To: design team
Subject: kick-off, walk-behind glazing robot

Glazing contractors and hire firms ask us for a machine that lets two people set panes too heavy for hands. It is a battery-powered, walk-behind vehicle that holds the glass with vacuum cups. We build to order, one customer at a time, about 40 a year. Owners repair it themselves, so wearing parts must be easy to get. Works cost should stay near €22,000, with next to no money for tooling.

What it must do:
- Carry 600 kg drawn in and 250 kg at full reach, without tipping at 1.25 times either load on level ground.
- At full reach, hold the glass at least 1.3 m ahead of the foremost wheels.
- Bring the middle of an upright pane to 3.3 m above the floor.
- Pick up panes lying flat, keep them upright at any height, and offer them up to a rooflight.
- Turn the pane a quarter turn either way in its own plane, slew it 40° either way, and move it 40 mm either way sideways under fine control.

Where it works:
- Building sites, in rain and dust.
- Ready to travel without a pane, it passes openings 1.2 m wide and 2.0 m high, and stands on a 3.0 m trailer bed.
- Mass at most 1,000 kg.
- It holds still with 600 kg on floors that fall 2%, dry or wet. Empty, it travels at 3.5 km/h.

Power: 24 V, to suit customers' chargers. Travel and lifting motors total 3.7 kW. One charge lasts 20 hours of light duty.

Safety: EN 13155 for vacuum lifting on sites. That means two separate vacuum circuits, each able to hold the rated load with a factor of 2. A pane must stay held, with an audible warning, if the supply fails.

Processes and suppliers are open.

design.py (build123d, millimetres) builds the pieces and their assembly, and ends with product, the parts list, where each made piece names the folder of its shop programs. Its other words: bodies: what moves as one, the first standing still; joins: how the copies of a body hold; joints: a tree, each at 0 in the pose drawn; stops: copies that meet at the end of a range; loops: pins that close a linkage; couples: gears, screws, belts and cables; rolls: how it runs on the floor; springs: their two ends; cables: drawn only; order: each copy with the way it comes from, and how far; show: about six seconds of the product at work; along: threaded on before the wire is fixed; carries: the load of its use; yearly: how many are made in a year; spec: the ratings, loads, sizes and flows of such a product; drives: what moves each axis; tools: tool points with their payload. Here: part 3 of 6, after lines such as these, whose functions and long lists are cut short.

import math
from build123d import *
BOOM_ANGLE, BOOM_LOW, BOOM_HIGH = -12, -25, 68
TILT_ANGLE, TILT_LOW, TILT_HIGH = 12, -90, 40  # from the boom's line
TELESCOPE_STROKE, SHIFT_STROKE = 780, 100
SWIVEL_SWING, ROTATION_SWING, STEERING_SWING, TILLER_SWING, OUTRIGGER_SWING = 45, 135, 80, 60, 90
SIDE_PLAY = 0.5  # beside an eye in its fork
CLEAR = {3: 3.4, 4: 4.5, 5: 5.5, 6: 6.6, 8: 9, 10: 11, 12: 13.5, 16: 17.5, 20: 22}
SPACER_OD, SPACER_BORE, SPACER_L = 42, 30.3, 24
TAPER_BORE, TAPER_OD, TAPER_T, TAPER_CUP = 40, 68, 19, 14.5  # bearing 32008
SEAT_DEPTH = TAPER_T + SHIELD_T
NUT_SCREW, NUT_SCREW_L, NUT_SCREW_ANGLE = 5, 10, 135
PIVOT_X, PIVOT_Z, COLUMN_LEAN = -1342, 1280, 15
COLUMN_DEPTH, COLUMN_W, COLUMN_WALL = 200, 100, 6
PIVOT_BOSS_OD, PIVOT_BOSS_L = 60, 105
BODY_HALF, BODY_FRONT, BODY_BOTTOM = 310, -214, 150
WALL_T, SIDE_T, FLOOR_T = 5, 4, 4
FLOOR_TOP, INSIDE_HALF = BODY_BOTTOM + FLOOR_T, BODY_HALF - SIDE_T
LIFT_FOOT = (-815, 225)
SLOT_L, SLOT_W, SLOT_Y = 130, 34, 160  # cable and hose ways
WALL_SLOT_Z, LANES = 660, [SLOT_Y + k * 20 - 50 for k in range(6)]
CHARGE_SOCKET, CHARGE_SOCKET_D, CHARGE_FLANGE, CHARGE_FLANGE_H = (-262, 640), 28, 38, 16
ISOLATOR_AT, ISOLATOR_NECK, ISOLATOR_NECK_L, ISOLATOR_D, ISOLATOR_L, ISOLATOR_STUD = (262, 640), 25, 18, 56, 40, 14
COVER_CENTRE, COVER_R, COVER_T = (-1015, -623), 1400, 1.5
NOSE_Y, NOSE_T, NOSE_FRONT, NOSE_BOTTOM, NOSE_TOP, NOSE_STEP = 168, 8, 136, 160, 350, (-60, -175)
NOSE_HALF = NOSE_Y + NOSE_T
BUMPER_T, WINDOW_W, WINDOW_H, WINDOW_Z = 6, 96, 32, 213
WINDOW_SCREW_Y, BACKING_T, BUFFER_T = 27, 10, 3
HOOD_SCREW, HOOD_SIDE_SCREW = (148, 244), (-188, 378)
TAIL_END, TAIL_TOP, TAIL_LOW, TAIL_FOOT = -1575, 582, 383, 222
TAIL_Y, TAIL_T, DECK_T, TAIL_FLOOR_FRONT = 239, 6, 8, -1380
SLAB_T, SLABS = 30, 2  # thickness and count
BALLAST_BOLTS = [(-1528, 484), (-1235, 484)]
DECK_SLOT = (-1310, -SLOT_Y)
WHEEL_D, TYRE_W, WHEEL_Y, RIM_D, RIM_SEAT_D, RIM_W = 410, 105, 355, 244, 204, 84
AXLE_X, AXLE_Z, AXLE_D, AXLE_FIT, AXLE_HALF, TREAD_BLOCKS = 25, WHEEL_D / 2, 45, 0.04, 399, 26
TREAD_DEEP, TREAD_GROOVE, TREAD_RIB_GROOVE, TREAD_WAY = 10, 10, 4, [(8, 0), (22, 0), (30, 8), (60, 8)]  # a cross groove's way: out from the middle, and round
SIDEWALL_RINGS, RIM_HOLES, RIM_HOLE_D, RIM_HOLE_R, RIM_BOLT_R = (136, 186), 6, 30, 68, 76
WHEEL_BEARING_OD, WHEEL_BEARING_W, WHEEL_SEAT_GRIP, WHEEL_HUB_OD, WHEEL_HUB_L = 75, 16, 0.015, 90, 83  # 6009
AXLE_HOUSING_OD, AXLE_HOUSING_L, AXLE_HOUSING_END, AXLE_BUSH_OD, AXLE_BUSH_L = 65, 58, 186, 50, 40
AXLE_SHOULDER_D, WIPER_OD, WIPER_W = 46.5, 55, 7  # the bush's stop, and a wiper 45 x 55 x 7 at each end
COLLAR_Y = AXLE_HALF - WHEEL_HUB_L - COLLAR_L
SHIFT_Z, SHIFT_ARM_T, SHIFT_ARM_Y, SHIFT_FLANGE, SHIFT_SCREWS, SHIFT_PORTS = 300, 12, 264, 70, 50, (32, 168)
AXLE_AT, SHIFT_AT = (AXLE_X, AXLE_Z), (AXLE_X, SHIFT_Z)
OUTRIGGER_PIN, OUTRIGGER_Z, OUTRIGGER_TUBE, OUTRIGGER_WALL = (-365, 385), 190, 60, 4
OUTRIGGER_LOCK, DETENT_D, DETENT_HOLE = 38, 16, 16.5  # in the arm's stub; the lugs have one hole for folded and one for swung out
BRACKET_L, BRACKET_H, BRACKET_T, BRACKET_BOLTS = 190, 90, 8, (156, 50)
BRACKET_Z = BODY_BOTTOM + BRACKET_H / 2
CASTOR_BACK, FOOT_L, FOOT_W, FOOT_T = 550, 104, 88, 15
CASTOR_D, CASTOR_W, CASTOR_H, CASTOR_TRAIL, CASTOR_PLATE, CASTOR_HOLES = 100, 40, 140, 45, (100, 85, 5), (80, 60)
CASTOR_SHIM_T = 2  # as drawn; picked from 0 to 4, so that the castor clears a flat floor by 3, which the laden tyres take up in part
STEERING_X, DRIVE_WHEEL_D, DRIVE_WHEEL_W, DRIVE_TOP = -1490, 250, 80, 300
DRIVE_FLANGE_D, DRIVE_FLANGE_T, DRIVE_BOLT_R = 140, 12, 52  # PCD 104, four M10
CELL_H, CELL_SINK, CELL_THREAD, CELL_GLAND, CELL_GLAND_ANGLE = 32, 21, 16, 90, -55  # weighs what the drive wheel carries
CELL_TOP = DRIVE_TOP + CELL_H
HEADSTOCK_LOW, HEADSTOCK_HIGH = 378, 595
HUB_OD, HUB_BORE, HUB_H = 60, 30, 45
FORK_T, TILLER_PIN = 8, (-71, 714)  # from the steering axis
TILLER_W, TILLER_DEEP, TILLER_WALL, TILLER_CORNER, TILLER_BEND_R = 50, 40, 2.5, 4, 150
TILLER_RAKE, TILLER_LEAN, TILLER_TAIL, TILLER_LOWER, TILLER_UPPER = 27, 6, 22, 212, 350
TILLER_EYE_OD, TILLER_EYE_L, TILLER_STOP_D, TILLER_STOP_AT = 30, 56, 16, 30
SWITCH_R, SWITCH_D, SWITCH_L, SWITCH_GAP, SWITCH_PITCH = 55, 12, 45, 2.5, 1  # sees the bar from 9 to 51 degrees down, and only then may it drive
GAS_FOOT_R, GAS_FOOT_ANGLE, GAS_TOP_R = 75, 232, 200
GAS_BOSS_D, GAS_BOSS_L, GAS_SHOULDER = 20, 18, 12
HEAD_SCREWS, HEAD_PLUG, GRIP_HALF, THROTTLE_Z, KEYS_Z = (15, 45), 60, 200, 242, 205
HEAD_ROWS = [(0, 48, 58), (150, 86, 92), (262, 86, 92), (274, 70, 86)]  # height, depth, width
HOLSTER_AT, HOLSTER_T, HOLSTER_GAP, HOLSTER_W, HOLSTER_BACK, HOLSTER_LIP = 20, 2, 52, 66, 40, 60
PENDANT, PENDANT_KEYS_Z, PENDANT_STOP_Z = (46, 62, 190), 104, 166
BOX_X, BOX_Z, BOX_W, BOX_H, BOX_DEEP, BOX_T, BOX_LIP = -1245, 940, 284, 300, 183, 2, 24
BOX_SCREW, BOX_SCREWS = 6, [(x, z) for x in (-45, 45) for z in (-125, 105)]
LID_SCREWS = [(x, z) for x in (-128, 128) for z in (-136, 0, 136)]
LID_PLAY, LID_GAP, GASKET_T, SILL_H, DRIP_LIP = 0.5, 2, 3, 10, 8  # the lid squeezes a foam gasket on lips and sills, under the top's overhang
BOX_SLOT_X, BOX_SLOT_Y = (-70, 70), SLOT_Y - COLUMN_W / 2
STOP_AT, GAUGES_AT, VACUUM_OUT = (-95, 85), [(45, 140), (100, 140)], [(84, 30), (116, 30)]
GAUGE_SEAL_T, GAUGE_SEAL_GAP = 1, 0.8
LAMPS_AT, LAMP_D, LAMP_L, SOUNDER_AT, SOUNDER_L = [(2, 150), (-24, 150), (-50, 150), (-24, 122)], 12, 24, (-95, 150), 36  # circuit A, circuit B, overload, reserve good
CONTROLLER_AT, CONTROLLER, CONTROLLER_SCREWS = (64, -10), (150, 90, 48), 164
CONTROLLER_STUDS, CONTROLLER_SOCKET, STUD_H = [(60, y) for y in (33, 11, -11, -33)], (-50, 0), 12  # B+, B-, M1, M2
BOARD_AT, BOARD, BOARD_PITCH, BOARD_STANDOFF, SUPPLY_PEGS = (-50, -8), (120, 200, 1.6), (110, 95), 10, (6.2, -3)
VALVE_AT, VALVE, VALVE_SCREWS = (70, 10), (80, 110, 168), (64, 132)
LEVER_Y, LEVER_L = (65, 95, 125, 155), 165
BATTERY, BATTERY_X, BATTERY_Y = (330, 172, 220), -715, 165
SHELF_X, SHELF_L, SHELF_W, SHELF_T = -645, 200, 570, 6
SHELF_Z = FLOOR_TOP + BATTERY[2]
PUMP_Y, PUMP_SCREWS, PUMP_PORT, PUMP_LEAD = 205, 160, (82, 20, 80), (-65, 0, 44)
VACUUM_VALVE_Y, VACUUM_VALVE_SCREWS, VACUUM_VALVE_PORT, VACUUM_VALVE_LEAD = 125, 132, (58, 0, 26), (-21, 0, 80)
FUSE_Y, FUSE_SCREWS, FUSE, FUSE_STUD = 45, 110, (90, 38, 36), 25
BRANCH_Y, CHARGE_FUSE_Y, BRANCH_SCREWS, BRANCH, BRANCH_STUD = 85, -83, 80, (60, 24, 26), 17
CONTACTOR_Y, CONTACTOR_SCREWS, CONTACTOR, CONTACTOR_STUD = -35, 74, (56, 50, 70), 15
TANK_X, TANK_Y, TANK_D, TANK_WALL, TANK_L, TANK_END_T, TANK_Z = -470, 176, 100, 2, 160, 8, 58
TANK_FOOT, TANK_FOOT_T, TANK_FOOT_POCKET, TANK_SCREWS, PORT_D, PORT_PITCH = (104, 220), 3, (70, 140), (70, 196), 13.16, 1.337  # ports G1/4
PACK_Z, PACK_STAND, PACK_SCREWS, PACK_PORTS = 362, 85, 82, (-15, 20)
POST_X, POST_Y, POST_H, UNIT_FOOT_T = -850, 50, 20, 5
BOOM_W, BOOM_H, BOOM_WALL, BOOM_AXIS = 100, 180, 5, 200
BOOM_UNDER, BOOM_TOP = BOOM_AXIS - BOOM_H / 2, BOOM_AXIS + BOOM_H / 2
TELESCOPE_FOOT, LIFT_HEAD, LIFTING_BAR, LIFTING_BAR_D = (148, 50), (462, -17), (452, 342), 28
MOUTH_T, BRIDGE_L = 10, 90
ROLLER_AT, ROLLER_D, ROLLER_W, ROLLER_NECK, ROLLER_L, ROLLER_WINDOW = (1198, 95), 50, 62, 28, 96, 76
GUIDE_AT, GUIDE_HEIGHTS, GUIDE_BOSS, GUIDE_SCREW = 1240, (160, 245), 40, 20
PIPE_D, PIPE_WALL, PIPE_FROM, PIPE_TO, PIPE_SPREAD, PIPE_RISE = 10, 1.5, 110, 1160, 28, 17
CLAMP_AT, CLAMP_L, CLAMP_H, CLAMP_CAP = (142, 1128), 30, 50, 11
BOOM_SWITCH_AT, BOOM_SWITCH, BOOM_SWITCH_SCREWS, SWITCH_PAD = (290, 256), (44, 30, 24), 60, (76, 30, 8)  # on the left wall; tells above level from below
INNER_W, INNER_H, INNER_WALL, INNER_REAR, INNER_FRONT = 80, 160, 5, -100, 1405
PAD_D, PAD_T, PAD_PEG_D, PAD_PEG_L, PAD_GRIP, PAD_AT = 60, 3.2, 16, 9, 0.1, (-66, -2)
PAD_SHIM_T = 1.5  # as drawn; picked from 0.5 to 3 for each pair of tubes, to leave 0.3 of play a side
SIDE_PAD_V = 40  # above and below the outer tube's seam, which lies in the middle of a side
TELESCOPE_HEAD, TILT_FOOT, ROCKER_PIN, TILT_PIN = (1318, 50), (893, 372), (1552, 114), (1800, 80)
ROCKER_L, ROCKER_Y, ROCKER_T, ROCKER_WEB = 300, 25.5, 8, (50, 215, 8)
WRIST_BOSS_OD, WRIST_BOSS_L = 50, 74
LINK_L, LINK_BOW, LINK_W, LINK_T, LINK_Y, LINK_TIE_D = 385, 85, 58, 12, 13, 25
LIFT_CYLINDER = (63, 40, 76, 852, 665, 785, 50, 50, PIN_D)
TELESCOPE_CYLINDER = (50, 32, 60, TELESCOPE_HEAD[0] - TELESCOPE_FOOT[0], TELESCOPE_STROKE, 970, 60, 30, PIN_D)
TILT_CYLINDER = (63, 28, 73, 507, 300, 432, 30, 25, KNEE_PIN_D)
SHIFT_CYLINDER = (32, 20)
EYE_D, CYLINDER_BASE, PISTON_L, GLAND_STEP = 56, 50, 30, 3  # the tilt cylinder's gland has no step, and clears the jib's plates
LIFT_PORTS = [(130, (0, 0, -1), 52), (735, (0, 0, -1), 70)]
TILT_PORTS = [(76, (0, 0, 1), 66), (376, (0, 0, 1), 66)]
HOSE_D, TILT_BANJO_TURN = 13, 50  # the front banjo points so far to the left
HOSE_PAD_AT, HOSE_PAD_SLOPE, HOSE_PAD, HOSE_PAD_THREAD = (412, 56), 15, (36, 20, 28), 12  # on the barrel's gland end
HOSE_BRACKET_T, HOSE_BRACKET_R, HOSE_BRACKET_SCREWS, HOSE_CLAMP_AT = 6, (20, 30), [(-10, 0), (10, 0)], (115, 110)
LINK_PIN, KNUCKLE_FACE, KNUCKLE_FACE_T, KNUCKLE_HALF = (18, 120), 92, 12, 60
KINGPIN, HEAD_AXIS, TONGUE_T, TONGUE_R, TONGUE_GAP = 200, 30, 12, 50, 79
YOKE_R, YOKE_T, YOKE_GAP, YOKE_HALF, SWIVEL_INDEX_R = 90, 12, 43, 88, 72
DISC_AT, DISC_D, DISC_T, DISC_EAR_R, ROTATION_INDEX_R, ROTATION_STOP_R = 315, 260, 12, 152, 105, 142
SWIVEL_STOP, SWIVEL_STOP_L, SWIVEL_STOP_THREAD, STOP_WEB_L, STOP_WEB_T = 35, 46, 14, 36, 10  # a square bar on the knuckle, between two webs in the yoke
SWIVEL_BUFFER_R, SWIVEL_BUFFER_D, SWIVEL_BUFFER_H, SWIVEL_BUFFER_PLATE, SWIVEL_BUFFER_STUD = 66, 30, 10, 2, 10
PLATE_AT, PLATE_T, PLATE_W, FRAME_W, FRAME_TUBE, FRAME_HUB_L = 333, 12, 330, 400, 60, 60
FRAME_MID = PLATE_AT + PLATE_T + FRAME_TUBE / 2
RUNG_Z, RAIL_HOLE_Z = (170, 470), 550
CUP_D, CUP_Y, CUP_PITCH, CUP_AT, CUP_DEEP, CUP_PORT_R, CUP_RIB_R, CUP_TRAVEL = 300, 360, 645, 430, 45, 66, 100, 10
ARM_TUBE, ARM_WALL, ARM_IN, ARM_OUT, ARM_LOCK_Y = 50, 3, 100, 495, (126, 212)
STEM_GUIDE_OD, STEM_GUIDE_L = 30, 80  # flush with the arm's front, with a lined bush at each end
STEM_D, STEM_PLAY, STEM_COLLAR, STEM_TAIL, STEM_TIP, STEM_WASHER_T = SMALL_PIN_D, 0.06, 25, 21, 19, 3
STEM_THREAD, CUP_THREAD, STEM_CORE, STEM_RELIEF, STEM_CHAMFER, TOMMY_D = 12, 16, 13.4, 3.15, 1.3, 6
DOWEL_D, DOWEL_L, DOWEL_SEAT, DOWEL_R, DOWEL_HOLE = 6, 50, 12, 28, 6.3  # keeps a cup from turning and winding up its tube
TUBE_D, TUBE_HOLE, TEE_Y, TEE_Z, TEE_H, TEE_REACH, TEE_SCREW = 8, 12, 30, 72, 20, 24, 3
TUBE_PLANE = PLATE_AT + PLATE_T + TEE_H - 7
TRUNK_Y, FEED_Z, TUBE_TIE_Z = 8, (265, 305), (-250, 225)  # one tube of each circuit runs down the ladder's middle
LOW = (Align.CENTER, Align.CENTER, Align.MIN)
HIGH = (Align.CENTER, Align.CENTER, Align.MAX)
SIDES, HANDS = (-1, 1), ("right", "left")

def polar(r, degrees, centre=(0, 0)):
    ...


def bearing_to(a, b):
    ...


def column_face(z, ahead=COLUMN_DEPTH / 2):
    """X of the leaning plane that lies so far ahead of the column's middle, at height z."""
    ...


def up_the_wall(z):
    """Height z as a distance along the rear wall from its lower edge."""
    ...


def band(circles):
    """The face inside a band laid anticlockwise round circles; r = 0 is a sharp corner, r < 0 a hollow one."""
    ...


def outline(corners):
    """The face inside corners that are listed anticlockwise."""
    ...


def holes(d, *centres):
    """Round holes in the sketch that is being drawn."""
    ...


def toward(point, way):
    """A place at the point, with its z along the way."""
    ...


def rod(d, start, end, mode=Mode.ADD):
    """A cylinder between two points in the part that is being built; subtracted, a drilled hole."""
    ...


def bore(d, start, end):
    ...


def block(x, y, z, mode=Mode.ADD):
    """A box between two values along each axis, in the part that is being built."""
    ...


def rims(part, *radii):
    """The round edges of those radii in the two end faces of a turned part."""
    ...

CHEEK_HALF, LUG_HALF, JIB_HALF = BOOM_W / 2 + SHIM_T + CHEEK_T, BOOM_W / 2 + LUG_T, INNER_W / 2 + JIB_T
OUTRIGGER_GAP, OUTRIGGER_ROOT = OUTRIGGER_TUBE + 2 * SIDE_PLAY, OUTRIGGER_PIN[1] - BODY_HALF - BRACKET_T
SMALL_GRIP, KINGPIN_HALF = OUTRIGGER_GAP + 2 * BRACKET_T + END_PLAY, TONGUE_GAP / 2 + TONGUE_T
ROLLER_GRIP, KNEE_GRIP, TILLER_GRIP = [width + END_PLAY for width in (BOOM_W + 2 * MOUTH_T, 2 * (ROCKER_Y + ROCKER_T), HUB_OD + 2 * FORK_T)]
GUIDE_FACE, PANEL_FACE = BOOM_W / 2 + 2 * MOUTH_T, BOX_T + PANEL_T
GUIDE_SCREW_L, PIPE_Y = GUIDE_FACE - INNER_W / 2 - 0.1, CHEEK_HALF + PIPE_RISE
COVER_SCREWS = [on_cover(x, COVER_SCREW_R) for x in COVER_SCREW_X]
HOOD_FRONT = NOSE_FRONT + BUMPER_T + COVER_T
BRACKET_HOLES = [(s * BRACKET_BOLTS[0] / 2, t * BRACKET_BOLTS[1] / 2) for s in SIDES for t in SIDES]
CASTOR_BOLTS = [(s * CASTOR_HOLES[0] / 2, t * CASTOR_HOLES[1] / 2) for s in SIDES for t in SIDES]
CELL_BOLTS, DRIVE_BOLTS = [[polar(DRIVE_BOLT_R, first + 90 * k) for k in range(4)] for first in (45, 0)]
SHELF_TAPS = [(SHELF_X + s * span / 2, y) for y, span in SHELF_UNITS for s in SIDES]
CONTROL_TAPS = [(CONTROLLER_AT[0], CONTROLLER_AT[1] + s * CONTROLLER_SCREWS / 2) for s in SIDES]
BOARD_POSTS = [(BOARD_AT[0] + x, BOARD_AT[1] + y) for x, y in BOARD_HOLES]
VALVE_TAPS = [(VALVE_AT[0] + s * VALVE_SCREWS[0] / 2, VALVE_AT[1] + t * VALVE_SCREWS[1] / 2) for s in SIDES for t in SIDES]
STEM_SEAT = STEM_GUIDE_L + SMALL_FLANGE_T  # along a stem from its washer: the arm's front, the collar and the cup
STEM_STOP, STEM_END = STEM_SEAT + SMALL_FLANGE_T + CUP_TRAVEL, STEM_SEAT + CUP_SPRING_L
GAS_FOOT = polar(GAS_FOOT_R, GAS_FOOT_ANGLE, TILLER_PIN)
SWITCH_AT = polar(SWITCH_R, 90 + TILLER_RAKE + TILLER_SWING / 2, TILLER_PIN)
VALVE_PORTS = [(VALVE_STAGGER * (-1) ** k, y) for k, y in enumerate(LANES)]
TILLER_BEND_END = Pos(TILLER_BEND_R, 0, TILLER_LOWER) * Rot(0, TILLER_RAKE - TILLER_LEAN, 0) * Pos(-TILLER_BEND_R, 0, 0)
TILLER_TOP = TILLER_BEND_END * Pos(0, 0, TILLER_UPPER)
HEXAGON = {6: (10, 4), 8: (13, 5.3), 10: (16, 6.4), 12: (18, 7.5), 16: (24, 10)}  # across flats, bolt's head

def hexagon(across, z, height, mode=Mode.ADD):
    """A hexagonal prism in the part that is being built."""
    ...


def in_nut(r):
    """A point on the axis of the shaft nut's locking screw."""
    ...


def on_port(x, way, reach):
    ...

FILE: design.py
def make_shift_rod():
    piston, shoulder = 40 + SHIFT_STROKE / 2, NOSE_Y - SHIFT_ARM_Y
    with BuildPart() as part:
        rod(SHIFT_CYLINDER[0] - 0.1, (0, 0, piston), (0, 0, piston + PISTON_L))
        rod(SHIFT_CYLINDER[1], (0, 0, shoulder), (0, 0, piston))
        rod(16, (0, 0, shoulder - SHIFT_ARM_T - 22), (0, 0, shoulder))
    return part.part


def make_power_pack():
    with BuildPart() as pack:  # x = 0 is the mounting face
        block((-PACK_STAND - 62, 0), (-55, 55), (-60, 60))
        rod(114, (-PACK_STAND, -55, 0), (-PACK_STAND, -245, 0))
        rod(150, (-PACK_STAND, 55, 0), (-PACK_STAND, 280, 0))
        fillet([pack.edges().filter_by(GeomType.CIRCLE).sort_by(Axis.Y)[k] for k in (0, -1)], 14)
        rod(42, (-PACK_STAND, 200, 60), (-PACK_STAND, 200, 95))  # filler
        block((-PACK_STAND - 30, -PACK_STAND + 25), (-215, -135), (45, 100))  # starter contactor
        for y in PACK_PORTS:
            rod(18, (-PACK_STAND, y, 35), (-PACK_STAND - 85, y, 35))
        for s in SIDES:
            bore(10, (0, s * PACK_SCREWS / 2, 0), (-18, s * PACK_SCREWS / 2, 0))
    return pack.part


def make_valve_block():
    width, height, deep = VALVE
    with BuildPart() as valve:  # y = 0 is the mounting face
        block((-width / 2, width / 2), (0, UNIT_FOOT_T), (-height / 2 - 20, height / 2 + 20))
        block((-width / 2, width / 2), (0, deep), (-height / 2, height / 2))
        for y in LEVER_Y:
            y -= PANEL_FACE
            rod(24, (0, y, 0), (0, y, height / 2 + 30))  # spool caps
            rod(16, (0, y, -10), (-width / 2 - 22, y, -10))  # ports to the boom
            bore(8, (0, y, height / 2 + 16), (0, y, height / 2 + 30))
        for x, y in VALVE_PORTS:
            rod(16, (x, y - COLUMN_W / 2 - PANEL_FACE, 0), (x, y - COLUMN_W / 2 - PANEL_FACE, -height / 2 - 22))
        for s in SIDES:
            for t in SIDES:
                bore(CLEAR[5], (s * VALVE_SCREWS[0] / 2, 0, t * VALVE_SCREWS[1] / 2), (s * VALVE_SCREWS[0] / 2, UNIT_FOOT_T, t * VALVE_SCREWS[1] / 2))
    return valve.part


def make_valve_lever():
    with BuildPart() as lever:
        rod(8, (0, 0, -12), (0, 0, 0))
        rod(10, (0, 0, 0), (0, 0, LEVER_L - 40))
        rod(14, (0, 0, LEVER_L - 40), (0, 0, LEVER_L))
        fillet(lever.edges().sort_by(Axis.Z)[-1], 5)
    return lever.part

# Bought running gear

def make_tyre():
    r, half = WHEEL_D / 2, TYRE_W / 2
    with BuildPart() as tyre:
        with BuildSketch(Plane.XZ):
            wall = [(RIM_SEAT_D / 2, RIM_W / 2 - 4), (RIM_D / 2 + 1, RIM_W / 2 - 4), (RIM_D / 2 + 3, half - 5, 4), (r - 50, half + 1, 150), (r, half - 6, 12)]
            add(outline([*[(x, -z, *f) for x, z, *f in wall], *wall[::-1]]))
        revolve(axis=Axis.Z)
        with BuildSketch(Plane.XZ):  # the groove round the middle, and two rings on each sidewall
            with Locations((r, 0)):
                Rectangle(TREAD_DEEP, TREAD_RIB_GROOVE)
            with Locations(*[(x, s * half) for x in SIDEWALL_RINGS for s in SIDES]):
                Rectangle(2, 9)
        revolve(axis=Axis.Z, mode=Mode.SUBTRACT)
        flanks = [[(y + s * TREAD_GROOVE / 2, z) for z, y in TREAD_WAY[::s]] for s in SIDES]
        groove = extrude(Plane.YZ.offset(r - TREAD_DEEP) * Face(Wire.make_polygon(flanks[0] + flanks[1])), 2 * TREAD_DEEP, (1, 0, 0), mode=Mode.PRIVATE)
        with Locations(*[Rot(0, 0, (k + half_turn / 2) * 360 / TREAD_BLOCKS) * Rot(180 * half_turn, 0, 0) for half_turn in (0, 1) for k in range(TREAD_BLOCKS)]):
            add(groove, mode=Mode.SUBTRACT)
    return tyre.part


def make_rim():
    seat, half, offset = RIM_SEAT_D / 2, RIM_W / 2, AXLE_HALF - WHEEL_HUB_L / 2 - WHEEL_Y
    with BuildPart() as rim:
        with BuildSketch(Plane.XZ):
            lip = [(WHEEL_HUB_OD / 2, 4), (seat - 12, 4), (seat - 10, half - 18), (seat - 4, half - 14), (seat - 4, half - 3), (seat, half), (RIM_D / 2 - 3, half + 3), (RIM_D / 2, half), (RIM_D / 2, half - 4), (seat, half - 4)]
            Polygon(*[(x, -z) for x, z in lip], *lip[::-1], align=None)
        revolve(axis=Axis.Z)
        with PolarLocations(RIM_HOLE_R, RIM_HOLES):
            Hole(RIM_HOLE_D / 2)
        with BuildSketch():  # the bolts and nuts that hold its two halves together
            with PolarLocations(RIM_BOLT_R, RIM_HOLES, 180 / RIM_HOLES):
                RegularPolygon(HEXAGON[10][0] / 2, 6, major_radius=False)
        extrude(amount=4 + HEXAGON[10][1], both=True)
        with Locations((0, 0, offset)):
            Cylinder(WHEEL_HUB_OD / 2, WHEEL_HUB_L - 2)
        Hole(68 / 2)
        with Locations(*[(0, 0, offset + s * (WHEEL_HUB_L - WHEEL_BEARING_W) / 2) for s in SIDES]):
            Cylinder((WHEEL_BEARING_OD - WHEEL_SEAT_GRIP) / 2, WHEEL_BEARING_W, mode=Mode.SUBTRACT)
    return rim.part


def make_castor_plate():
    with BuildPart() as plate:
        with BuildSketch():
            RectangleRounded(*CASTOR_PLATE[:2], 7)
            holes(CLEAR[8], *CASTOR_BOLTS)
        extrude(amount=-CASTOR_PLATE[2])
        Cylinder(62 / 2, 12.9, align=HIGH)
        Cylinder(16 / 2, 24, align=HIGH)
        rod(24, (0, 0, -23.1), (0, 0, -27))
    return plate.part


def make_castor_fork():
    axle = CASTOR_D / 2 - CASTOR_H
    with BuildPart() as fork:
        with BuildSketch(Plane.XZ):
            add(band([(CASTOR_TRAIL, axle, 15), (30, -35, 0), (30, -19, 0), (-33, -19, 0), (-33, -30, 0)]))
        extrude(amount=27, both=True)
        block((-CASTOR_D, CASTOR_D), (-23, 23), (-CASTOR_H, -23), Mode.SUBTRACT)
        rod(70, (0, 0, -13), (0, 0, -19))
        Hole(16.2 / 2)
        rod(12, (CASTOR_TRAIL, -33, axle), (CASTOR_TRAIL, 33, axle))
    return fork.part


def make_castor_wheel():
    with BuildPart() as wheel:
        Cylinder(CASTOR_D / 2, CASTOR_W)
        fillet(rims(wheel), 6)
        with Locations(*[(0, 0, s * CASTOR_W / 2) for s in SIDES]):
            Cylinder(0.36 * CASTOR_D, 10, mode=Mode.SUBTRACT)
        Cylinder(32 / 2, 45.6)
        Hole(12.2 / 2)
    return wheel.part


def make_drive_housing():
    z, half = DRIVE_WHEEL_D / 2, DRIVE_WHEEL_W / 2 + 0.5
    with BuildPart() as housing:
        with BuildSketch(Plane.XZ.offset(-half)):  # gear case and arm
            add(band([(0, z, 100), (60, DRIVE_TOP - 6, 0), (-60, DRIVE_TOP - 6, 0)]))
        extrude(amount=-32)
        rod(DRIVE_FLANGE_D + 16, (0, 0, DRIVE_TOP - 20), (0, 0, DRIVE_TOP))
        rod(169.8, (0, -half, z), (0, half, z))
        rod(180, (0, -half - 6, z), (0, -half, z))
        block((-22, 22), (-102, -half - 6), (z, z + 105))  # terminal box
        for x, y in CELL_BOLTS:
            bore(10, (x, y, DRIVE_TOP), (x, y, DRIVE_TOP - 16))
        bore(150, (0, -half - 6, z), (0, -200, z))
    return housing.part


def make_load_cell():
    with BuildPart() as cell:  # the web between its two flanges is not drawn
        Cylinder(DRIVE_FLANGE_D / 2, CELL_H, align=LOW)
        chamfer(rims(cell), 1)
        rod(14, (0, 0, CELL_H / 2), (*polar(CELL_GLAND, CELL_GLAND_ANGLE), CELL_H / 2))
        with Locations(*[(x, y, CELL_H) for x, y in CELL_BOLTS]):
            CounterBoreHole(CLEAR[10] / 2, 18 / 2, CELL_SINK)
        for x, y in DRIVE_BOLTS:
            bore(10, (x, y, CELL_H), (x, y, CELL_H - CELL_THREAD))
    return cell.part


def make_drive_motor():
    z, half = DRIVE_WHEEL_D / 2, DRIVE_WHEEL_W / 2 + 6.5
    with BuildPart() as motor:
        rod(150, (0, -half, z), (0, -92, z))
        rod(125, (0, -92, z), (0, -112, z))  # brake
        chamfer(motor.edges().sort_by(Axis.Y)[0], 4)
        block((-30, 30), (-120, -112), (z - 30, z + 30))  # speed sensor
    return motor.part


def make_drive_wheel():
    with BuildPart() as wheel:
        Cylinder(DRIVE_WHEEL_D / 2, DRIVE_WHEEL_W)
        fillet(rims(wheel), 10)
        Hole(170 / 2)
    return wheel.part


GAS_SPRING_EYES_L = 245  # length extended, between the eyes' middles
GAS_SPRING_EYES_STROKE = 80  # stroke
GAS_SPRING_EYES_ROD = 8  # rod diameter
GAS_SPRING_EYES_TUBE = 18  # tube diameter
GAS_SPRING_EYES_BODY = 122  # tube length
GAS_SPRING_EYES_PIN = 8.1  # hole in the eye
GAS_SPRING_EYES_EYE = 16  # eye's outer diameter
GAS_SPRING_EYES_T = 10  # eye's thickness
GAS_SPRING_EYES_END = 20  # eye's middle to its shoulder


def gas_spring_eyes_helper(x, way):
    with BuildPart() as eye:  # a flat eye at x, its neck pointing along way
        Cylinder(GAS_SPRING_EYES_EYE / 2, GAS_SPRING_EYES_T)
        with Locations((way * (GAS_SPRING_EYES_END - 3) / 2, 0, 0)):
            Box(GAS_SPRING_EYES_END - 3, 0.8 * GAS_SPRING_EYES_EYE, GAS_SPRING_EYES_T)
        with Locations(Location((way * (GAS_SPRING_EYES_END - 1.5), 0, 0), (0, 90, 0))):
            Cylinder(0.45 * GAS_SPRING_EYES_EYE, 3)  # the round shoulder
        Cylinder(GAS_SPRING_EYES_PIN / 2, GAS_SPRING_EYES_T, mode=Mode.SUBTRACT)
    return eye.part.moved(Location((x, 0, 0)))


def make_gas_spring_eyes_tube():
    with BuildPart() as tube:
        with Locations(Location((GAS_SPRING_EYES_END, 0, 0), (0, 90, 0))):
            Cylinder(GAS_SPRING_EYES_TUBE / 2, GAS_SPRING_EYES_BODY, align=(Align.CENTER, Align.CENTER, Align.MIN))
        fillet(tube.faces().sort_by(Axis.X)[0].edges(), 0.2 * GAS_SPRING_EYES_TUBE)
        fillet(tube.faces().sort_by(Axis.X)[-1].edges(), 0.1 * GAS_SPRING_EYES_TUBE)
        with Locations(Location((GAS_SPRING_EYES_END + GAS_SPRING_EYES_BODY - 0.6 * GAS_SPRING_EYES_TUBE, 0, 0), (0, 90, 0))):
            Torus(GAS_SPRING_EYES_TUBE / 2 + 0.6, 1.2, mode=Mode.SUBTRACT)  # the groove rolled in to hold the rod's guide
        with Locations(Location((GAS_SPRING_EYES_END + GAS_SPRING_EYES_BODY, 0, 0), (0, 90, 0))):
            Cylinder(GAS_SPRING_EYES_ROD / 2 + 0.1, GAS_SPRING_EYES_BODY - 6, align=(Align.CENTER, Align.CENTER, Align.MAX), mode=Mode.SUBTRACT)
        add(gas_spring_eyes_helper(0, 1))
    return tube.part


def make_gas_spring_eyes_rod():
    with BuildPart() as rod:
        with Locations(Location((GAS_SPRING_EYES_L - GAS_SPRING_EYES_END, 0, 0), (0, 90, 0))):
            Cylinder(GAS_SPRING_EYES_ROD / 2, GAS_SPRING_EYES_L - 2 * GAS_SPRING_EYES_END - 8 - GAS_SPRING_EYES_STROKE, align=(Align.CENTER, Align.CENTER, Align.MAX))  # its inner end stops short of the tube's end when pushed in
        add(gas_spring_eyes_helper(GAS_SPRING_EYES_L, -1))
    return rod.part


def make_tiller_head():
    with BuildPart() as head:
        for z, deep, wide in HEAD_ROWS:
            with BuildSketch(Plane.XY.offset(z)):
                RectangleRounded(deep, wide, 16)
        loft(ruled=True)
        for s in SIDES:  # the two loop grips
            with BuildLine(Plane.YZ) as grip:
                FilletPolyline((s * 30, 205), (s * GRIP_HALF, 205), (s * GRIP_HALF, 85), (s * 15, 35), radius=52)
            sweep(Plane(grip.line @ 0, z_dir=grip.line % 0) * Face(Wire.make_circle(14)), grip.line)
        with BuildSketch():
            RectangleRounded(TILLER_DEEP - 2 * TILLER_WALL - 0.2, TILLER_W - 2 * TILLER_WALL - 0.2, 3)
        extrude(amount=-HEAD_PLUG)
        for down in HEAD_SCREWS:
            bore(8, (0, 0, -down), (0, TILLER_W, -down))
        bore(12, (0, -TILLER_W, THROTTLE_Z), (0, TILLER_W, THROTTLE_Z))
        add([make_tiller_keys(), make_belly_button()], mode=Mode.SUBTRACT)
    return head.part


def make_tiller_throttle():
    half = HEAD_ROWS[2][2] / 2
    with BuildPart() as throttle:  # two paddles on one spindle
        rod(36, (0, 0, half), (0, 0, half + 32))
        fillet(throttle.edges().sort_by(Axis.Z)[-1], 6)
        block((-42, 0), (-6, 6), (half + 4, half + 30))
        rod(12, (0, 0, 0), (0, 0, half))
        mirror(about=Plane.XY)
    return throttle.part


def make_tiller_keys():
    with BuildPart() as keys:
        with BuildSketch(Plane.YZ.offset(HEAD_ROWS[2][1] / 2)):
            with Locations((0, KEYS_Z)):
                RectangleRounded(56, 100, 5)
        extrude(amount=1)
        with Locations(Plane.YZ.offset(HEAD_ROWS[2][1] / 2 + 3) * Pos(0, KEYS_Z)), GridLocations(28, 33, 2, 3):
            Box(22, 26, 5)
        rod(20, (HEAD_ROWS[2][1] / 2, 0, KEYS_Z), (HEAD_ROWS[2][1] / 2 - 6, 0, KEYS_Z))
        block((HEAD_ROWS[2][1] / 2 - 6, HEAD_ROWS[2][1] / 2 - 3), (-15, 15), (KEYS_Z - 15, KEYS_Z + 15))
    return keys.part


def make_belly_button():
    with BuildPart() as button:
        block((-34, 26), (-40, 40), (HEAD_ROWS[-1][0], HEAD_ROWS[-1][0] + 24))
        fillet(button.edges().group_by(Axis.Z)[-1] + button.edges().filter_by(Axis.Z), 12)
        rod(20, (0, 0, HEAD_ROWS[-1][0]), (0, 0, HEAD_ROWS[-1][0] - 6))
        block((-15, 15), (-15, 15), (HEAD_ROWS[-1][0] - 6, HEAD_ROWS[-1][0] - 3))
    return button.part


def make_pendant():
    with BuildPart() as pendant:
        Box(*PENDANT, align=LOW)
        fillet(pendant.edges(), 8)
        with Locations(Plane.YZ.offset(-PENDANT[0] / 2) * Pos(0, PENDANT_KEYS_Z)), GridLocations(26, 21, 2, 4):
            Cylinder(8, 6)
        Cylinder(9, PENDANT[2] + 30, align=LOW)
    return pendant.part


def make_pendant_stop():
    with BuildPart() as button:
        rod(30, (0, 0, 9), (0, 0, 21))
        fillet(button.edges().sort_by(Axis.Z)[-1], 6)
        Cylinder(18 / 2, 9, align=LOW)
    return button.part


def make_tiller_switch():
    with BuildPart() as switch:  # z = 0 is the sensing face
        Cylinder(SWITCH_D / 2, SWITCH_L, align=LOW)
        chamfer(rims(switch), 0.5)
    return switch.part


def thin_nut(across_flats, d, t):
    with BuildPart() as nut:
        hexagon(across_flats, 0, t)
        Hole(d / 2)
    return nut.part


# Bought electrics and vacuum parts

def footed_unit(span, size, studs=()):
    """A case of that size (along the screws, across, high) on a foot with two holes for M5, with terminal studs on top."""
    with BuildPart() as unit:
        Box(*size, align=LOW)
        fillet(unit.edges().group_by(Axis.Z)[-1], 3)
        Box(span + 16, min(size[1], 40), UNIT_FOOT_T, align=LOW)
        with GridLocations(span, 0, 2, 1):
            Hole(CLEAR[5] / 2)
        for x, y in studs:
            rod(14, (x, y, size[2]), (x, y, size[2] + STUD_H))
    return unit.part


def make_traction_controller():
    with BuildPart() as controller:
        add(footed_unit(CONTROLLER_SCREWS, CONTROLLER, CONTROLLER_STUDS))
        with Locations((*CONTROLLER_SOCKET, CONTROLLER[2])):
            Box(14, 56, STUD_H, align=LOW)
    return controller.part


def make_charge_socket():
    with BuildPart() as socket:
        Cylinder(CHARGE_FLANGE / 2, CHARGE_FLANGE_H, align=LOW)
        chamfer(socket.edges().sort_by(Axis.Z)[-1], 1)
        Cylinder(CHARGE_SOCKET_D / 2, 30, align=HIGH)
        with Locations((0, 0, CHARGE_FLANGE_H)), PolarLocations(7, 3, 90):  # plus, minus and pilot: sleeves deep in their holes
            Hole(4 / 2, 20)
    return socket.part


def make_charge_cap():
    with BuildPart() as cap:  # z = 0 is the socket's mouth
        rod(CHARGE_FLANGE + 4, (0, 0, -8), (0, 0, 3))
        fillet(cap.edges().sort_by(Axis.Z)[-1], 2)
        bore(CHARGE_FLANGE, (0, 0, -8), (0, 0, 0))
    return cap.part


def make_isolator():
    with BuildPart() as isolator:  # z = 0 is the face that bears inside the wall
        Cylinder(ISOLATOR_D / 2, ISOLATOR_L, align=HIGH)
        fillet(isolator.edges().sort_by(Axis.Z)[0], 4)
        Cylinder(ISOLATOR_NECK / 2, ISOLATOR_NECK_L, align=LOW)
        bore(14, (0, 0, 0), (0, 0, ISOLATOR_NECK_L))
        for s in SIDES:
            rod(14, (s * ISOLATOR_STUD, 0, -ISOLATOR_L), (s * ISOLATOR_STUD, 0, -ISOLATOR_L - STUD_H))
    return isolator.part


def make_isolator_knob():
    with BuildPart() as knob:
        block((-22, 22), (-4, 4), (ISOLATOR_NECK_L + 6, ISOLATOR_NECK_L + 30))
        fillet(knob.edges().filter_by(Axis.Y), 8)
        Cylinder(14 / 2, ISOLATOR_NECK_L + 14, align=LOW)
    return knob.part


def make_lamp():
    with BuildPart() as lamp:
        Cylinder(14 / 2, 5, align=LOW)
        fillet(lamp.edges().sort_by(Axis.Z)[-1], 3)
        Cylinder(LAMP_D / 2, LAMP_L, align=HIGH)
    return lamp.part


def make_sounder():
    with BuildPart() as sounder:
        Cylinder(29.5 / 2, 14, align=LOW)
        fillet(sounder.edges().sort_by(Axis.Z)[-1], 3)
        Cylinder(22 / 2, SOUNDER_L, align=HIGH)
        with Locations((0, 0, 14)), PolarLocations(6, 6):
            Hole(1.5, 3)
    return sounder.part


def make_vacuum_pump():
    with BuildPart() as pump:
        add(footed_unit(PUMP_SCREWS, (130, 60, 16)))
        rod(64, PUMP_LEAD, (15, *PUMP_LEAD[1:]))
        block((15, 65), (-36, 36), (12, 98))
        rod(12, (60, *PUMP_PORT[1:]), PUMP_PORT)
    return pump.part


def make_vacuum_valve():
    with BuildPart() as valve:
        add(footed_unit(VACUUM_VALVE_SCREWS, (90, 40, 40)))
        block((-38, -4), (-15, 15), (38, VACUUM_VALVE_LEAD[2]))  # grip and release solenoids
        for x in (10, 32):  # top-up and alarm switches
            rod(20, (x, 0, 38), (x, 0, 76))
        rod(14, (-VACUUM_VALVE_PORT[0], *VACUUM_VALVE_PORT[1:]), VACUUM_VALVE_PORT)
    return valve.part


def make_battery():
    with BuildPart() as battery:
        Box(*BATTERY, align=LOW)
        fillet(battery.edges().filter_by(Axis.Z), 8)
        for s in SIDES:
            rod(20, (POST_X - BATTERY_X, s * POST_Y, BATTERY[2]), (POST_X - BATTERY_X, s * POST_Y, BATTERY[2] + POST_H))
    return battery.part


def make_stop_button():
    with BuildPart() as button:
        rod(40, (0, 0, 24), (0, 0, 42))
        fillet(button.edges().sort_by(Axis.Z)[-1], 7)
        Cylinder(29.5 / 2, 11, align=LOW)
        rod(22, (0, 0, -45), (0, 0, 24))
    return button.part


def make_vacuum_gauge():
    with BuildPart() as gauge:
        Cylinder(48 / 2, 6, align=LOW)
        chamfer(gauge.edges().sort_by(Axis.Z)[-1], 1.5)
        bore(38, (0, 0, 4.5), (0, 0, 6))
        Cylinder(40 / 2, 26, align=HIGH)
        Cylinder(13 / 2, 42, align=HIGH)
    return gauge.part


def make_push_in_elbow():
    with BuildPart() as elbow:
        Cylinder(PORT_D / 2, TANK_END_T, align=HIGH)
        hexagon(17, 0, 6)
        Cylinder(13 / 2, 25, align=LOW)
        rod(14, (0, 0, 18), (0, 26, 18))
        bore(6.5, (0, 0, -TANK_END_T), (0, 0, 22))
        bore(6, (0, 0, 18), (0, 26, 18))
    return elbow.part


def make_tube_tee():
    with BuildPart() as tee:
        Cylinder(22 / 2, TEE_H, align=LOW)
        for x, y in ((-TEE_REACH, 0), (TEE_REACH, 0), (0, TEE_REACH)):
            rod(12, (0, 0, TEE_H - 7), (x, y, TEE_H - 7))
        Hole(CLEAR[TEE_SCREW] / 2)
    return tee.part


def make_feed_tee():
    with BuildPart() as tee:
        Cylinder(12 / 2, 2 * TEE_REACH)
        rod(12, (0, 0, 0), (-TEE_REACH, 0, 0))
        Hole(TUBE_D / 2)
        bore(TUBE_D - 2, (0, 0, 0), (-TEE_REACH, 0, 0))
    return tee.part


def make_tube_tie():
    with BuildPart() as tie:
        with BuildSketch():
            SlotCenterToCenter(2 * TRUNK_Y, TUBE_D + 2.4, 90)
            with Locations((-TUBE_D / 2 - 2.5, 0)):
                Rectangle(5, 6)
            SlotCenterToCenter(2 * TRUNK_Y, TUBE_D, 90, mode=Mode.SUBTRACT)
        extrude(amount=4.8)
    return tie.part


def make_cup_backing():
    with BuildPart() as plate:
        with BuildSketch():
            SlotCenterToCenter(2 * DOWEL_R, 40)
            holes(DOWEL_D, *[(s * DOWEL_R, 0) for s in SIDES])
        extrude(amount=DOWEL_SEAT)
        rod(100, (0, 0, DOWEL_SEAT), (0, 0, 14))
        rod(240, (0, 0, 14), (0, 0, 22))
        bore(CUP_THREAD, (0, 0, 0), (0, 0, STEM_TIP + 1))
        rod(18, (0, -CUP_PORT_R, -4), (0, -CUP_PORT_R, 14))  # port with its shut-off tap
        rod(14, (0, -CUP_PORT_R, 4), (0, -CUP_PORT_R - 34, 4))
        bore(7, (0, -CUP_PORT_R, 0), (0, -CUP_PORT_R, 22))
        bore(6, (0, -CUP_PORT_R, 4), (0, -CUP_PORT_R - 34, 4))
    return plate.part


def make_cup_tap():
    with BuildPart() as handle:  # z = 0 is the top of the tap's body
        Cylinder(16 / 2, 5, align=LOW)
        with BuildSketch():
            SlotOverall(28, 6, rotation=90)
        extrude(amount=12)
    return handle.part


def make_cup_pad():
    r = CUP_D / 2
    with BuildPart() as pad:
        with BuildSketch(Plane.XZ):
            add(outline([(0, 22), (r - 26, 22, 6), (r, CUP_DEEP - 5, 2), (r - 2, CUP_DEEP, 2), (r - 14, CUP_DEEP - 1, 10), (r - 32, CUP_DEEP - 11, 10), (54, CUP_DEEP - 11), (52, CUP_DEEP - 9), (0, CUP_DEEP - 9)]))
            with Locations((CUP_RIB_R, CUP_DEEP - 11)):
                Rectangle(3, 4)
        revolve(axis=Axis.Z)
        with Locations((0, -CUP_PORT_R)):
            Hole(24 / 2)
    return pad.part


# Places

FORE, AFT, LEFT, RIGHT, UP, DOWN = (1, 0, 0), (-1, 0, 0), (0, 1, 0), (0, -1, 0), (0, 0, 1), (0, 0, -1)
FLIP = Rot(180, 0, 0)


def spot(frame, point=(0, 0, 0)):
    return [round(v, 4) for v in (frame * Pos(*point)).position]


def heading(frame, way=UP):
    return [round(v, 6) for v in ((frame * Pos(*way)).position - frame.position).normalized()]


def pitched(point, degrees):
    """A frame at a point of the side view, with its x raised by so many degrees."""
    return Pos(point[0], 0, point[1]) * Rot(0, -degrees, 0)


def upright(y, point=(0, 0)):
    """For a piece drawn in the side view: its thickness runs to the right from y."""
    return Pos(point[0], y, point[1]) * Rot(90, 0, 0)


def pair(frame, inside, t, point=(0, 0)):
    """Right and left copies of a plate, whose inner faces stand so far from the middle."""
    return [frame * upright(y, point) for y in (-inside, inside + t)]


def outward(frame, y, point=(0, 0)):
    """Right and left places at a point of the side view, with z pointing away from the middle."""
    return [frame * Pos(point[0], s * y, point[1]) * Rot(-90 * s, 0, 0) for s in SIDES]


def across(x, y=0, z=0):
    """For a piece drawn in the front view: its thickness runs forward from x."""
    return Pos(x, y, z) * Plane.YZ.location


def ends(place, half):
    return [place * Pos(0, 0, half), place * FLIP * Pos(0, 0, half)]


def on_panel(point, rise=0):
    return Pos(point[0], PANEL_FACE + rise, point[1]) * Rot(-90, 0, 0)


def turned(point, degrees, centre):
    return polar(math.hypot(*point), bearing_to((0, 0), point) + degrees, centre)


def knee_at(tilt):
    """Where rocker and links meet, and the links' lower pin, for a tilt of the head."""
    pin = turned(LINK_PIN, tilt, TILT_PIN)
    d = math.dist(ROCKER_PIN, pin)
    opening = math.degrees(math.acos((d * d + ROCKER_L ** 2 - LINK_L ** 2) / (2 * d * ROCKER_L)))
    return polar(ROCKER_L, bearing_to(ROCKER_PIN, pin) + opening, ROCKER_PIN), pin


KNEE, LINK_FOOT = knee_at(TILT_ANGLE)
LIFT_TOP = turned(LIFT_HEAD, BOOM_ANGLE, (PIVOT_X, PIVOT_Z))
GAS_TOP = polar(GAS_TOP_R, 90 + TILLER_RAKE, TILLER_PIN)
LIFT_L, TILT_L, GAS_L = math.dist(LIFT_FOOT, LIFT_TOP), math.dist(TILT_FOOT, KNEE), math.dist(GAS_FOOT, GAS_TOP)
FORK_HALF, GAS_SEAT = HUB_OD / 2 + FORK_T, TILLER_W / 2 + GAS_BOSS_L

BASE = Rot(0, 0, -90)  # the robot faces -y
COLUMN = BASE * pitched((PIVOT_X, PIVOT_Z), COLUMN_LEAN)
WALL = BASE * pitched((column_face(BODY_BOTTOM), BODY_BOTTOM), COLUMN_LEAN)
TAIL_FLOOR = BASE * Pos(0, 0, TAIL_LOW + 4)
BOXES = RIGHT_BOX, LEFT_BOX = [BASE * Pos(BOX_X, s * COLUMN_W / 2, BOX_Z) * Rot(0, 0, 90 - 90 * s) for s in SIDES]
OUTRIGGERS = [BASE * Pos(OUTRIGGER_PIN[0], s * OUTRIGGER_PIN[1], OUTRIGGER_Z) for s in SIDES]
CASTORS = [o * Pos(-CASTOR_BACK, 0, -OUTRIGGER_TUBE / 2 - FOOT_T - CASTOR_SHIM_T) for o in OUTRIGGERS]
CASTOR_WHEELS = [c * upright(0, (CASTOR_TRAIL, CASTOR_D / 2 - CASTOR_H)) for c in CASTORS]
AXLE = BASE * upright(0, AXLE_AT) * Rot(0, 0, 90)
WHEELS = outward(BASE, WHEEL_Y, AXLE_AT)
WHEEL_HUBS = outward(BASE, AXLE_HALF - WHEEL_HUB_L / 2, AXLE_AT)
COLLARS = [p * Rot(0, 0, 90) for p in outward(BASE, COLLAR_Y, AXLE_AT)]
SHIFT = BASE * Pos(AXLE_X, -NOSE_Y, SHIFT_Z) * Rot(-90, 0, 0)
STEERING = BASE * Pos(STEERING_X, 0, 0)
TILLER = STEERING * pitched(TILLER_PIN, TILLER_RAKE)
TILLER_HEAD = TILLER * TILLER_TOP
HOLSTER = TILLER * TILLER_BEND_END * Pos(-TILLER_DEEP / 2, 0, HOLSTER_AT)
PENDANT_PLACE = HOLSTER * Pos(-HOLSTER_GAP / 2, 0, HOLSTER_T)
TILLER_SWITCH = outward(STEERING, TILLER_W / 2 + SWITCH_GAP, SWITCH_AT)[0]
GAS = STEERING * pitched(GAS_FOOT, bearing_to(GAS_FOOT, GAS_TOP)) * upright(GAS_SEAT + GAS_SHOULDER / 2)
TANKS = [BASE * Pos(TANK_X, s * TANK_Y, FLOOR_TOP + TANK_FOOT_T + TANK_Z) for s in SIDES]
TANK_PORTS = [t * upright(s * (TANK_L / 2 + TANK_END_T)) * Rot(0, 90 + 90 * s, 0) for t in TANKS for s in SIDES]
SHELF = BASE * Pos(SHELF_X, 0, SHELF_Z + SHELF_T)
PUMPS, VACUUM_VALVES = [[SHELF * Pos(0, s * y) for s in SIDES] for y in (PUMP_Y, VACUUM_VALVE_Y)]
MAIN_FUSE, BRANCH_FUSE, CHARGE_FUSE, MAIN_CONTACTOR = [SHELF * Pos(0, y) for y in (FUSE_Y, BRANCH_Y, CHARGE_FUSE_Y, CONTACTOR_Y)]
CHARGE_POINT = WALL * across(0, CHARGE_SOCKET[0], up_the_wall(CHARGE_SOCKET[1])) * FLIP
ISOLATOR = WALL * across(WALL_T, ISOLATOR_AT[0], up_the_wall(ISOLATOR_AT[1])) * FLIP
TRACTION, RELAYS = RIGHT_BOX * on_panel(CONTROLLER_AT) * Rot(0, 0, 90), RIGHT_BOX * on_panel(BOARD_AT, BOARD_STANDOFF)
PACK = BASE * Pos(BODY_FRONT - WALL_T, 0, PACK_Z)
VALVE_BLOCK = LEFT_BOX * Pos(VALVE_AT[0], PANEL_FACE, VALVE_AT[1])
BOX_TOP = BOX_H / 2 + BOX_T
*LAMPS, SOUNDER = [RIGHT_BOX * Pos(*p, BOX_TOP) for p in (*LAMPS_AT, SOUNDER_AT)]
GAUGES, GLANDS = [RIGHT_BOX * Pos(*p, BOX_TOP + GAUGE_SEAL_GAP) for p in GAUGES_AT], [RIGHT_BOX * Pos(*p, BOX_TOP) for p in VACUUM_OUT]
LID_FACE = BOX_DEEP + LID_GAP + BOX_T

BOOM = BASE * pitched((PIVOT_X, PIVOT_Z), BOOM_ANGLE)
LIFT = BASE * pitched(LIFT_FOOT, bearing_to(LIFT_FOOT, LIFT_TOP))
TELESCOPE = BOOM * pitched(TELESCOPE_FOOT, 0)
TILT = BOOM * pitched(TILT_FOOT, bearing_to(TILT_FOOT, KNEE))
ON_HOSE_PAD = pitched(HOSE_PAD_AT, -HOSE_PAD_SLOPE)
HOSE_BRACKET = TILT * ON_HOSE_PAD
HOSE_CLAMP = HOSE_BRACKET * Pos(*HOSE_CLAMP_AT, HOSE_BRACKET_T + PIPE_RISE)
ROCKER = BOOM * pitched(ROCKER_PIN, bearing_to(ROCKER_PIN, KNEE))
LINKS = BOOM * pitched(KNEE, bearing_to(KNEE, LINK_FOOT))
HEAD = BOOM * pitched(TILT_PIN, TILT_ANGLE)
YOKE = HEAD * Pos(KINGPIN, 0, HEAD_AXIS)
FRAME = HEAD * Pos(0, 0, HEAD_AXIS)
LEVEL_SWITCH = BOOM * toward((BOOM_SWITCH_AT[0], BOOM_W / 2 + SWITCH_PAD[2], BOOM_SWITCH_AT[1]), LEFT)
BANJOS = [frame * Location(Plane(on_port(*port), x_dir=hose, z_dir=port[1])) for frame, ports, hoses in ((LIFT, LIFT_PORTS, (FORE, AFT)), (TILT, TILT_PORTS, (FORE, (*polar(1, TILT_BANJO_TURN), 0))))
          for port, hose in zip(ports, hoses)]
SWIVEL_BUFFERS = outward(YOKE, SWIVEL_STOP / 2, (-SWIVEL_BUFFER_R, 0))
STOP_WEBS = [YOKE * Rot(0, 0, -s * SWIVEL_SWING) * toward(((STOP_WEB_L - SWIVEL_BUFFER_D) / 2 - SWIVEL_BUFFER_R, s * (SWIVEL_STOP / 2 + SWIVEL_BUFFER_H), 0), (0, s, 0)) for s in SIDES]
ARM_ROWS = (CUP_PITCH, -CUP_PITCH, 0)
ARMS = [FRAME * Pos(FRAME_MID, 0, z) * Rot(90 - 90 * s, 0, 0) for z in ARM_ROWS for s in SIDES]
STEMS = [FRAME * across(CUP_AT - STEM_END, s * CUP_Y, z) for z in ARM_ROWS for s in SIDES]
STEM_GUIDES = [stem * Pos(0, 0, STEM_SEAT - STEM_GUIDE_L / 2) for stem in STEMS]
CUPS = [stem * Pos(0, 0, STEM_END) * Rot(0, 0, 180 * (k == 5)) for k, stem in enumerate(STEMS)]  # the left middle cup has its port on top
PLUNGERS = [YOKE * Pos(-SWIVEL_INDEX_R, 0, TONGUE_GAP / 2 + TONGUE_T), FRAME * toward((DISC_AT, 0, ROTATION_INDEX_R), AFT)]
TEES = [FRAME * across(PLATE_AT + PLATE_T, s * TEE_Y, s * TEE_Z) * Rot(0, 0, -90 * s) for s in SIDES]
FEED_TEES = [FRAME * Pos(TUBE_PLANE, s * TRUNK_Y, z) for s, z in zip(SIDES, FEED_Z)]

ADAPTORS, UNIONS = [[BOOM * toward((u, s * PIPE_Y, BOOM_AXIS + t * PIPE_SPREAD / 2), way) for u, way in ((PIPE_FROM, AFT), (PIPE_TO, FORE)) for t in SIDES] for s in SIDES]
GUIDES = [*[p for v in GUIDE_HEIGHTS for p in outward(BOOM, GUIDE_FACE, (GUIDE_AT, v))], BOOM * Pos(GUIDE_AT, 0, BOOM_TOP + 2 * MOUTH_T)]
CLAMPS = [p for u in CLAMP_AT for p in outward(BOOM, PIPE_Y, (u, BOOM_AXIS))]
PAD_SHIMS = [*[p for u in PAD_AT for p in ends(BOOM * Pos(u, 0, BOOM_AXIS), INNER_H / 2)], *[p for s in SIDES for p in outward(BOOM, INNER_W / 2, (PAD_AT[0], BOOM_AXIS + s * SIDE_PAD_V))]]
WEAR_PADS = [p * Pos(0, 0, PAD_SHIM_T) for p in PAD_SHIMS]
WRIST_BOSSES = [ROCKER * upright(0), HEAD * upright(0), YOKE]
TAPERS = [STEERING * toward((0, 0, HEADSTOCK_LOW + SEAT_DEPTH), DOWN), STEERING * Pos(0, 0, HEADSTOCK_HIGH - SEAT_DEPTH),
          FRAME * toward((PLATE_AT + SEAT_DEPTH, 0, 0), AFT), FRAME * across(PLATE_AT + FRAME_HUB_L - SEAT_DEPTH)]
WHEEL_BEARINGS = [p for hub in WHEEL_HUBS for p in ends(hub, (WHEEL_HUB_L - WHEEL_BEARING_W) / 2)]

# Pins with a cap at each end: copy, place, half length
CAPPED = [("Lift pin-1", BASE * upright(0, LIFT_FOOT), LUG_HALF), ("Pivot pin-1", BOOM * upright(0), CHEEK_HALF),
          ("Cheek pin-1", BOOM * upright(0, TELESCOPE_FOOT), CHEEK_HALF), ("Lift pin-2", BOOM * upright(0, LIFT_HEAD), LUG_HALF),
          *[(f"Jib pin-{k + 1}", BOOM * upright(0, p), JIB_HALF) for k, p in enumerate((TELESCOPE_HEAD, TILT_FOOT, ROCKER_PIN, TILT_PIN))],
          ("Kingpin-1", YOKE, KINGPIN_HALF), ("Axle-1", AXLE, AXLE_HALF)]
CAPS = [p for _, place, half in CAPPED for p in ends(place, half)]
TILLER_HINGE = STEERING * upright(0, TILLER_PIN)
KNEE_PINS = [BOOM * upright(0, p) for p in (KNEE, LINK_FOOT)]
ROLLER = BOOM * upright(0, ROLLER_AT)
SMALL_CLIPS = [p for place, grip in [*[(p, SMALL_GRIP) for p in OUTRIGGERS], (TILLER_HINGE, TILLER_GRIP), (ROLLER, ROLLER_GRIP)] for p in ends(place, grip / 2)]
KNEE_CLIPS = [p for place in KNEE_PINS for p in ends(place, KNEE_GRIP / 2)]
SMALL_BUSHES = [*ends(TILLER_HINGE, TILLER_EYE_L / 2), *ends(ROLLER, ROLLER_L / 2), *[p for guide in STEM_GUIDES for p in ends(guide, STEM_GUIDE_L / 2)]]
WRIST_BUSHES = [p for boss in WRIST_BOSSES for p in ends(boss, WRIST_BOSS_L / 2)]
PIVOT_BUSHES = ends(COLUMN * upright(0), PIVOT_BOSS_L / 2)
AXLE_HOUSINGS = outward(BASE, AXLE_HOUSING_END, AXLE_AT)
AXLE_BUSHES = [p * Pos(0, 0, -WIPER_W - AXLE_BUSH_L) for p in AXLE_HOUSINGS]
WIPERS = [p for housing in AXLE_HOUSINGS for p in ends(housing * Pos(0, 0, -AXLE_HOUSING_L / 2), AXLE_HOUSING_L / 2 - WIPER_W)]
SPACERS = [p for point, eye in ((TELESCOPE_FOOT, TELESCOPE_CYLINDER[6]), (LIFT_HEAD, LIFT_CYLINDER[7]), (TELESCOPE_HEAD, TELESCOPE_CYLINDER[7]), (TILT_FOOT, TILT_CYLINDER[6]))
           for p in outward(BOOM, (eye + SPACER_L) / 2 + SIDE_PLAY, point)] + outward(BASE, (LIFT_CYLINDER[6] + SPACER_L) / 2 + SIDE_PLAY, LIFT_FOOT)
GROMMETS = [*[box * Pos(x, BOX_SLOT_Y, -BOX_TOP) * FLIP * Rot(0, 0, 90) for box in BOXES for x in BOX_SLOT_X], LEFT_BOX * Pos(BOX_SLOT_X[0], BOX_SLOT_Y, BOX_TOP) * Rot(0, 0, 90),
            *[WALL * across(0, s * SLOT_Y, up_the_wall(WALL_SLOT_Z)) * FLIP for s in SIDES], BASE * Pos(*DECK_SLOT, TAIL_TOP + DECK_T)]
TUBE_GROMMETS = [*[FRAME * toward((TUBE_PLANE, s * (FRAME_W - FRAME_TUBE + n * FRAME_TUBE) / 2, s * TEE_Z), (0, s * n, 0)) for s in SIDES for n in SIDES],
                 *[FRAME * toward((TUBE_PLANE, t * TRUNK_Y, s * (RUNG_Z[0] + n * FRAME_TUBE / 2)), (0, 0, s * n)) for s in SIDES for t in SIDES for n in SIDES]]

# Screws and nuts
SHAFT_NUTS = [p * Pos(0, 0, SEAT_DEPTH) for p in TAPERS[1::2]]
NUT_SCREWS = [p * Location(Plane(in_nut(TAPER_BORE / 2 + NUT_SCREW_L), z_dir=(*polar(1, NUT_SCREW_ANGLE), 0))) for p in SHAFT_NUTS]
BRACKET_SCREWS = [p * Pos(x, y) for p in outward(BASE, BODY_HALF + BRACKET_T, (OUTRIGGER_PIN[0], BRACKET_Z)) for x, y in BRACKET_HOLES]
BRACKET_NUTS = [p * FLIP * Pos(0, 0, BRACKET_T + SIDE_T) for p in BRACKET_SCREWS]
CASTOR_SCREWS = [c * FLIP * Pos(x, y, CASTOR_PLATE[2]) for c in CASTORS for x, y in CASTOR_BOLTS]
BALLAST_WASHERS = [p for point in BALLAST_BOLTS for p in outward(BASE, TAIL_Y + TAIL_T + SLABS * SLAB_T, point)]
SHIFT_BOLTS = [SHIFT * FLIP * Pos(s * SHIFT_SCREWS / 2, t * SHIFT_SCREWS / 2, NOSE_T) for s in SIDES for t in SIDES]
CELL_SCREWS = [STEERING * Pos(x, y, CELL_TOP - CELL_SINK) for x, y in CELL_BOLTS]
DRIVE_SCREWS = [STEERING * Pos(x, y, CELL_TOP + DRIVE_FLANGE_T) for x, y in DRIVE_BOLTS]
PACK_BOLTS = [PACK * across(WALL_T, s * PACK_SCREWS / 2) for s in SIDES]
COVER_BOLTS = [p for point in COVER_SCREWS for p in outward(BASE, BODY_HALF + COVER_T, point)]
HOOD_BOLTS = [*[BASE * across(HOOD_FRONT, s * HOOD_SCREW[0], HOOD_SCREW[1]) for s in SIDES], *outward(BASE, NOSE_HALF + COVER_T, HOOD_SIDE_SCREW)]
WINDOW_BOLTS = [BASE * across(NOSE_FRONT + BUFFER_T, s * WINDOW_SCREW_Y, WINDOW_Z) for s in SIDES]
BOX_BOLTS = [box * on_panel(p) for box in BOXES for p in BOX_SCREWS]
LID_BOLTS = [box * on_panel(p, LID_FACE - PANEL_FACE) for box in BOXES for p in LID_SCREWS]
CLINCH_NUTS = [p * FLIP * Pos(0, 0, 2 * BOX_T + LID_GAP) for p in LID_BOLTS]
PANEL_SCREWS = [*[RIGHT_BOX * on_panel(p, UNIT_FOOT_T) for p in CONTROL_TAPS], *[LEFT_BOX * on_panel(p, UNIT_FOOT_T) for p in VALVE_TAPS]]
SHELF_SCREWS = [BASE * Pos(x, y, SHELF_Z + SHELF_T + UNIT_FOOT_T) for x, y in SHELF_TAPS]
SWITCH_SCREWS = [LEVEL_SWITCH * Pos(s * BOOM_SWITCH_SCREWS / 2, 0, UNIT_FOOT_T) for s in SIDES]
STANDOFFS = [RIGHT_BOX * on_panel(p) for p in BOARD_POSTS]
HOSE_SCREWS = [HOSE_BRACKET * Pos(x, y, HOSE_BRACKET_T) for x, y in HOSE_BRACKET_SCREWS]
GAS_SCREWS = [STEERING * toward((p[0], GAS_SEAT + GAS_SHOULDER, p[1]), LEFT) for p in (GAS_FOOT, GAS_TOP)]
LOCK_PINS = [FRAME * Pos(FRAME_MID, s * y, row * (CUP_PITCH + FRAME_TUBE / 2)) * Rot(90 - 90 * row, 0, 0) for row in (1, -1) for s in SIDES for y in ARM_LOCK_Y]
RAIL_BOLTS = [p * FLIP for s in SIDES for p in outward(FRAME, FRAME_W / 2 - FRAME_TUBE, (FRAME_MID, s * RAIL_HOLE_Z))]
RAIL_NUTS = [p * FLIP * Pos(0, 0, FRAME_TUBE) for p in RAIL_BOLTS]
DROP_PINS = [o * Pos(OUTRIGGER_LOCK, 0, OUTRIGGER_GAP / 2 + BRACKET_T) * Rot(0, 0, 90 + 90 * s) for s, o in zip(SIDES, OUTRIGGERS)]
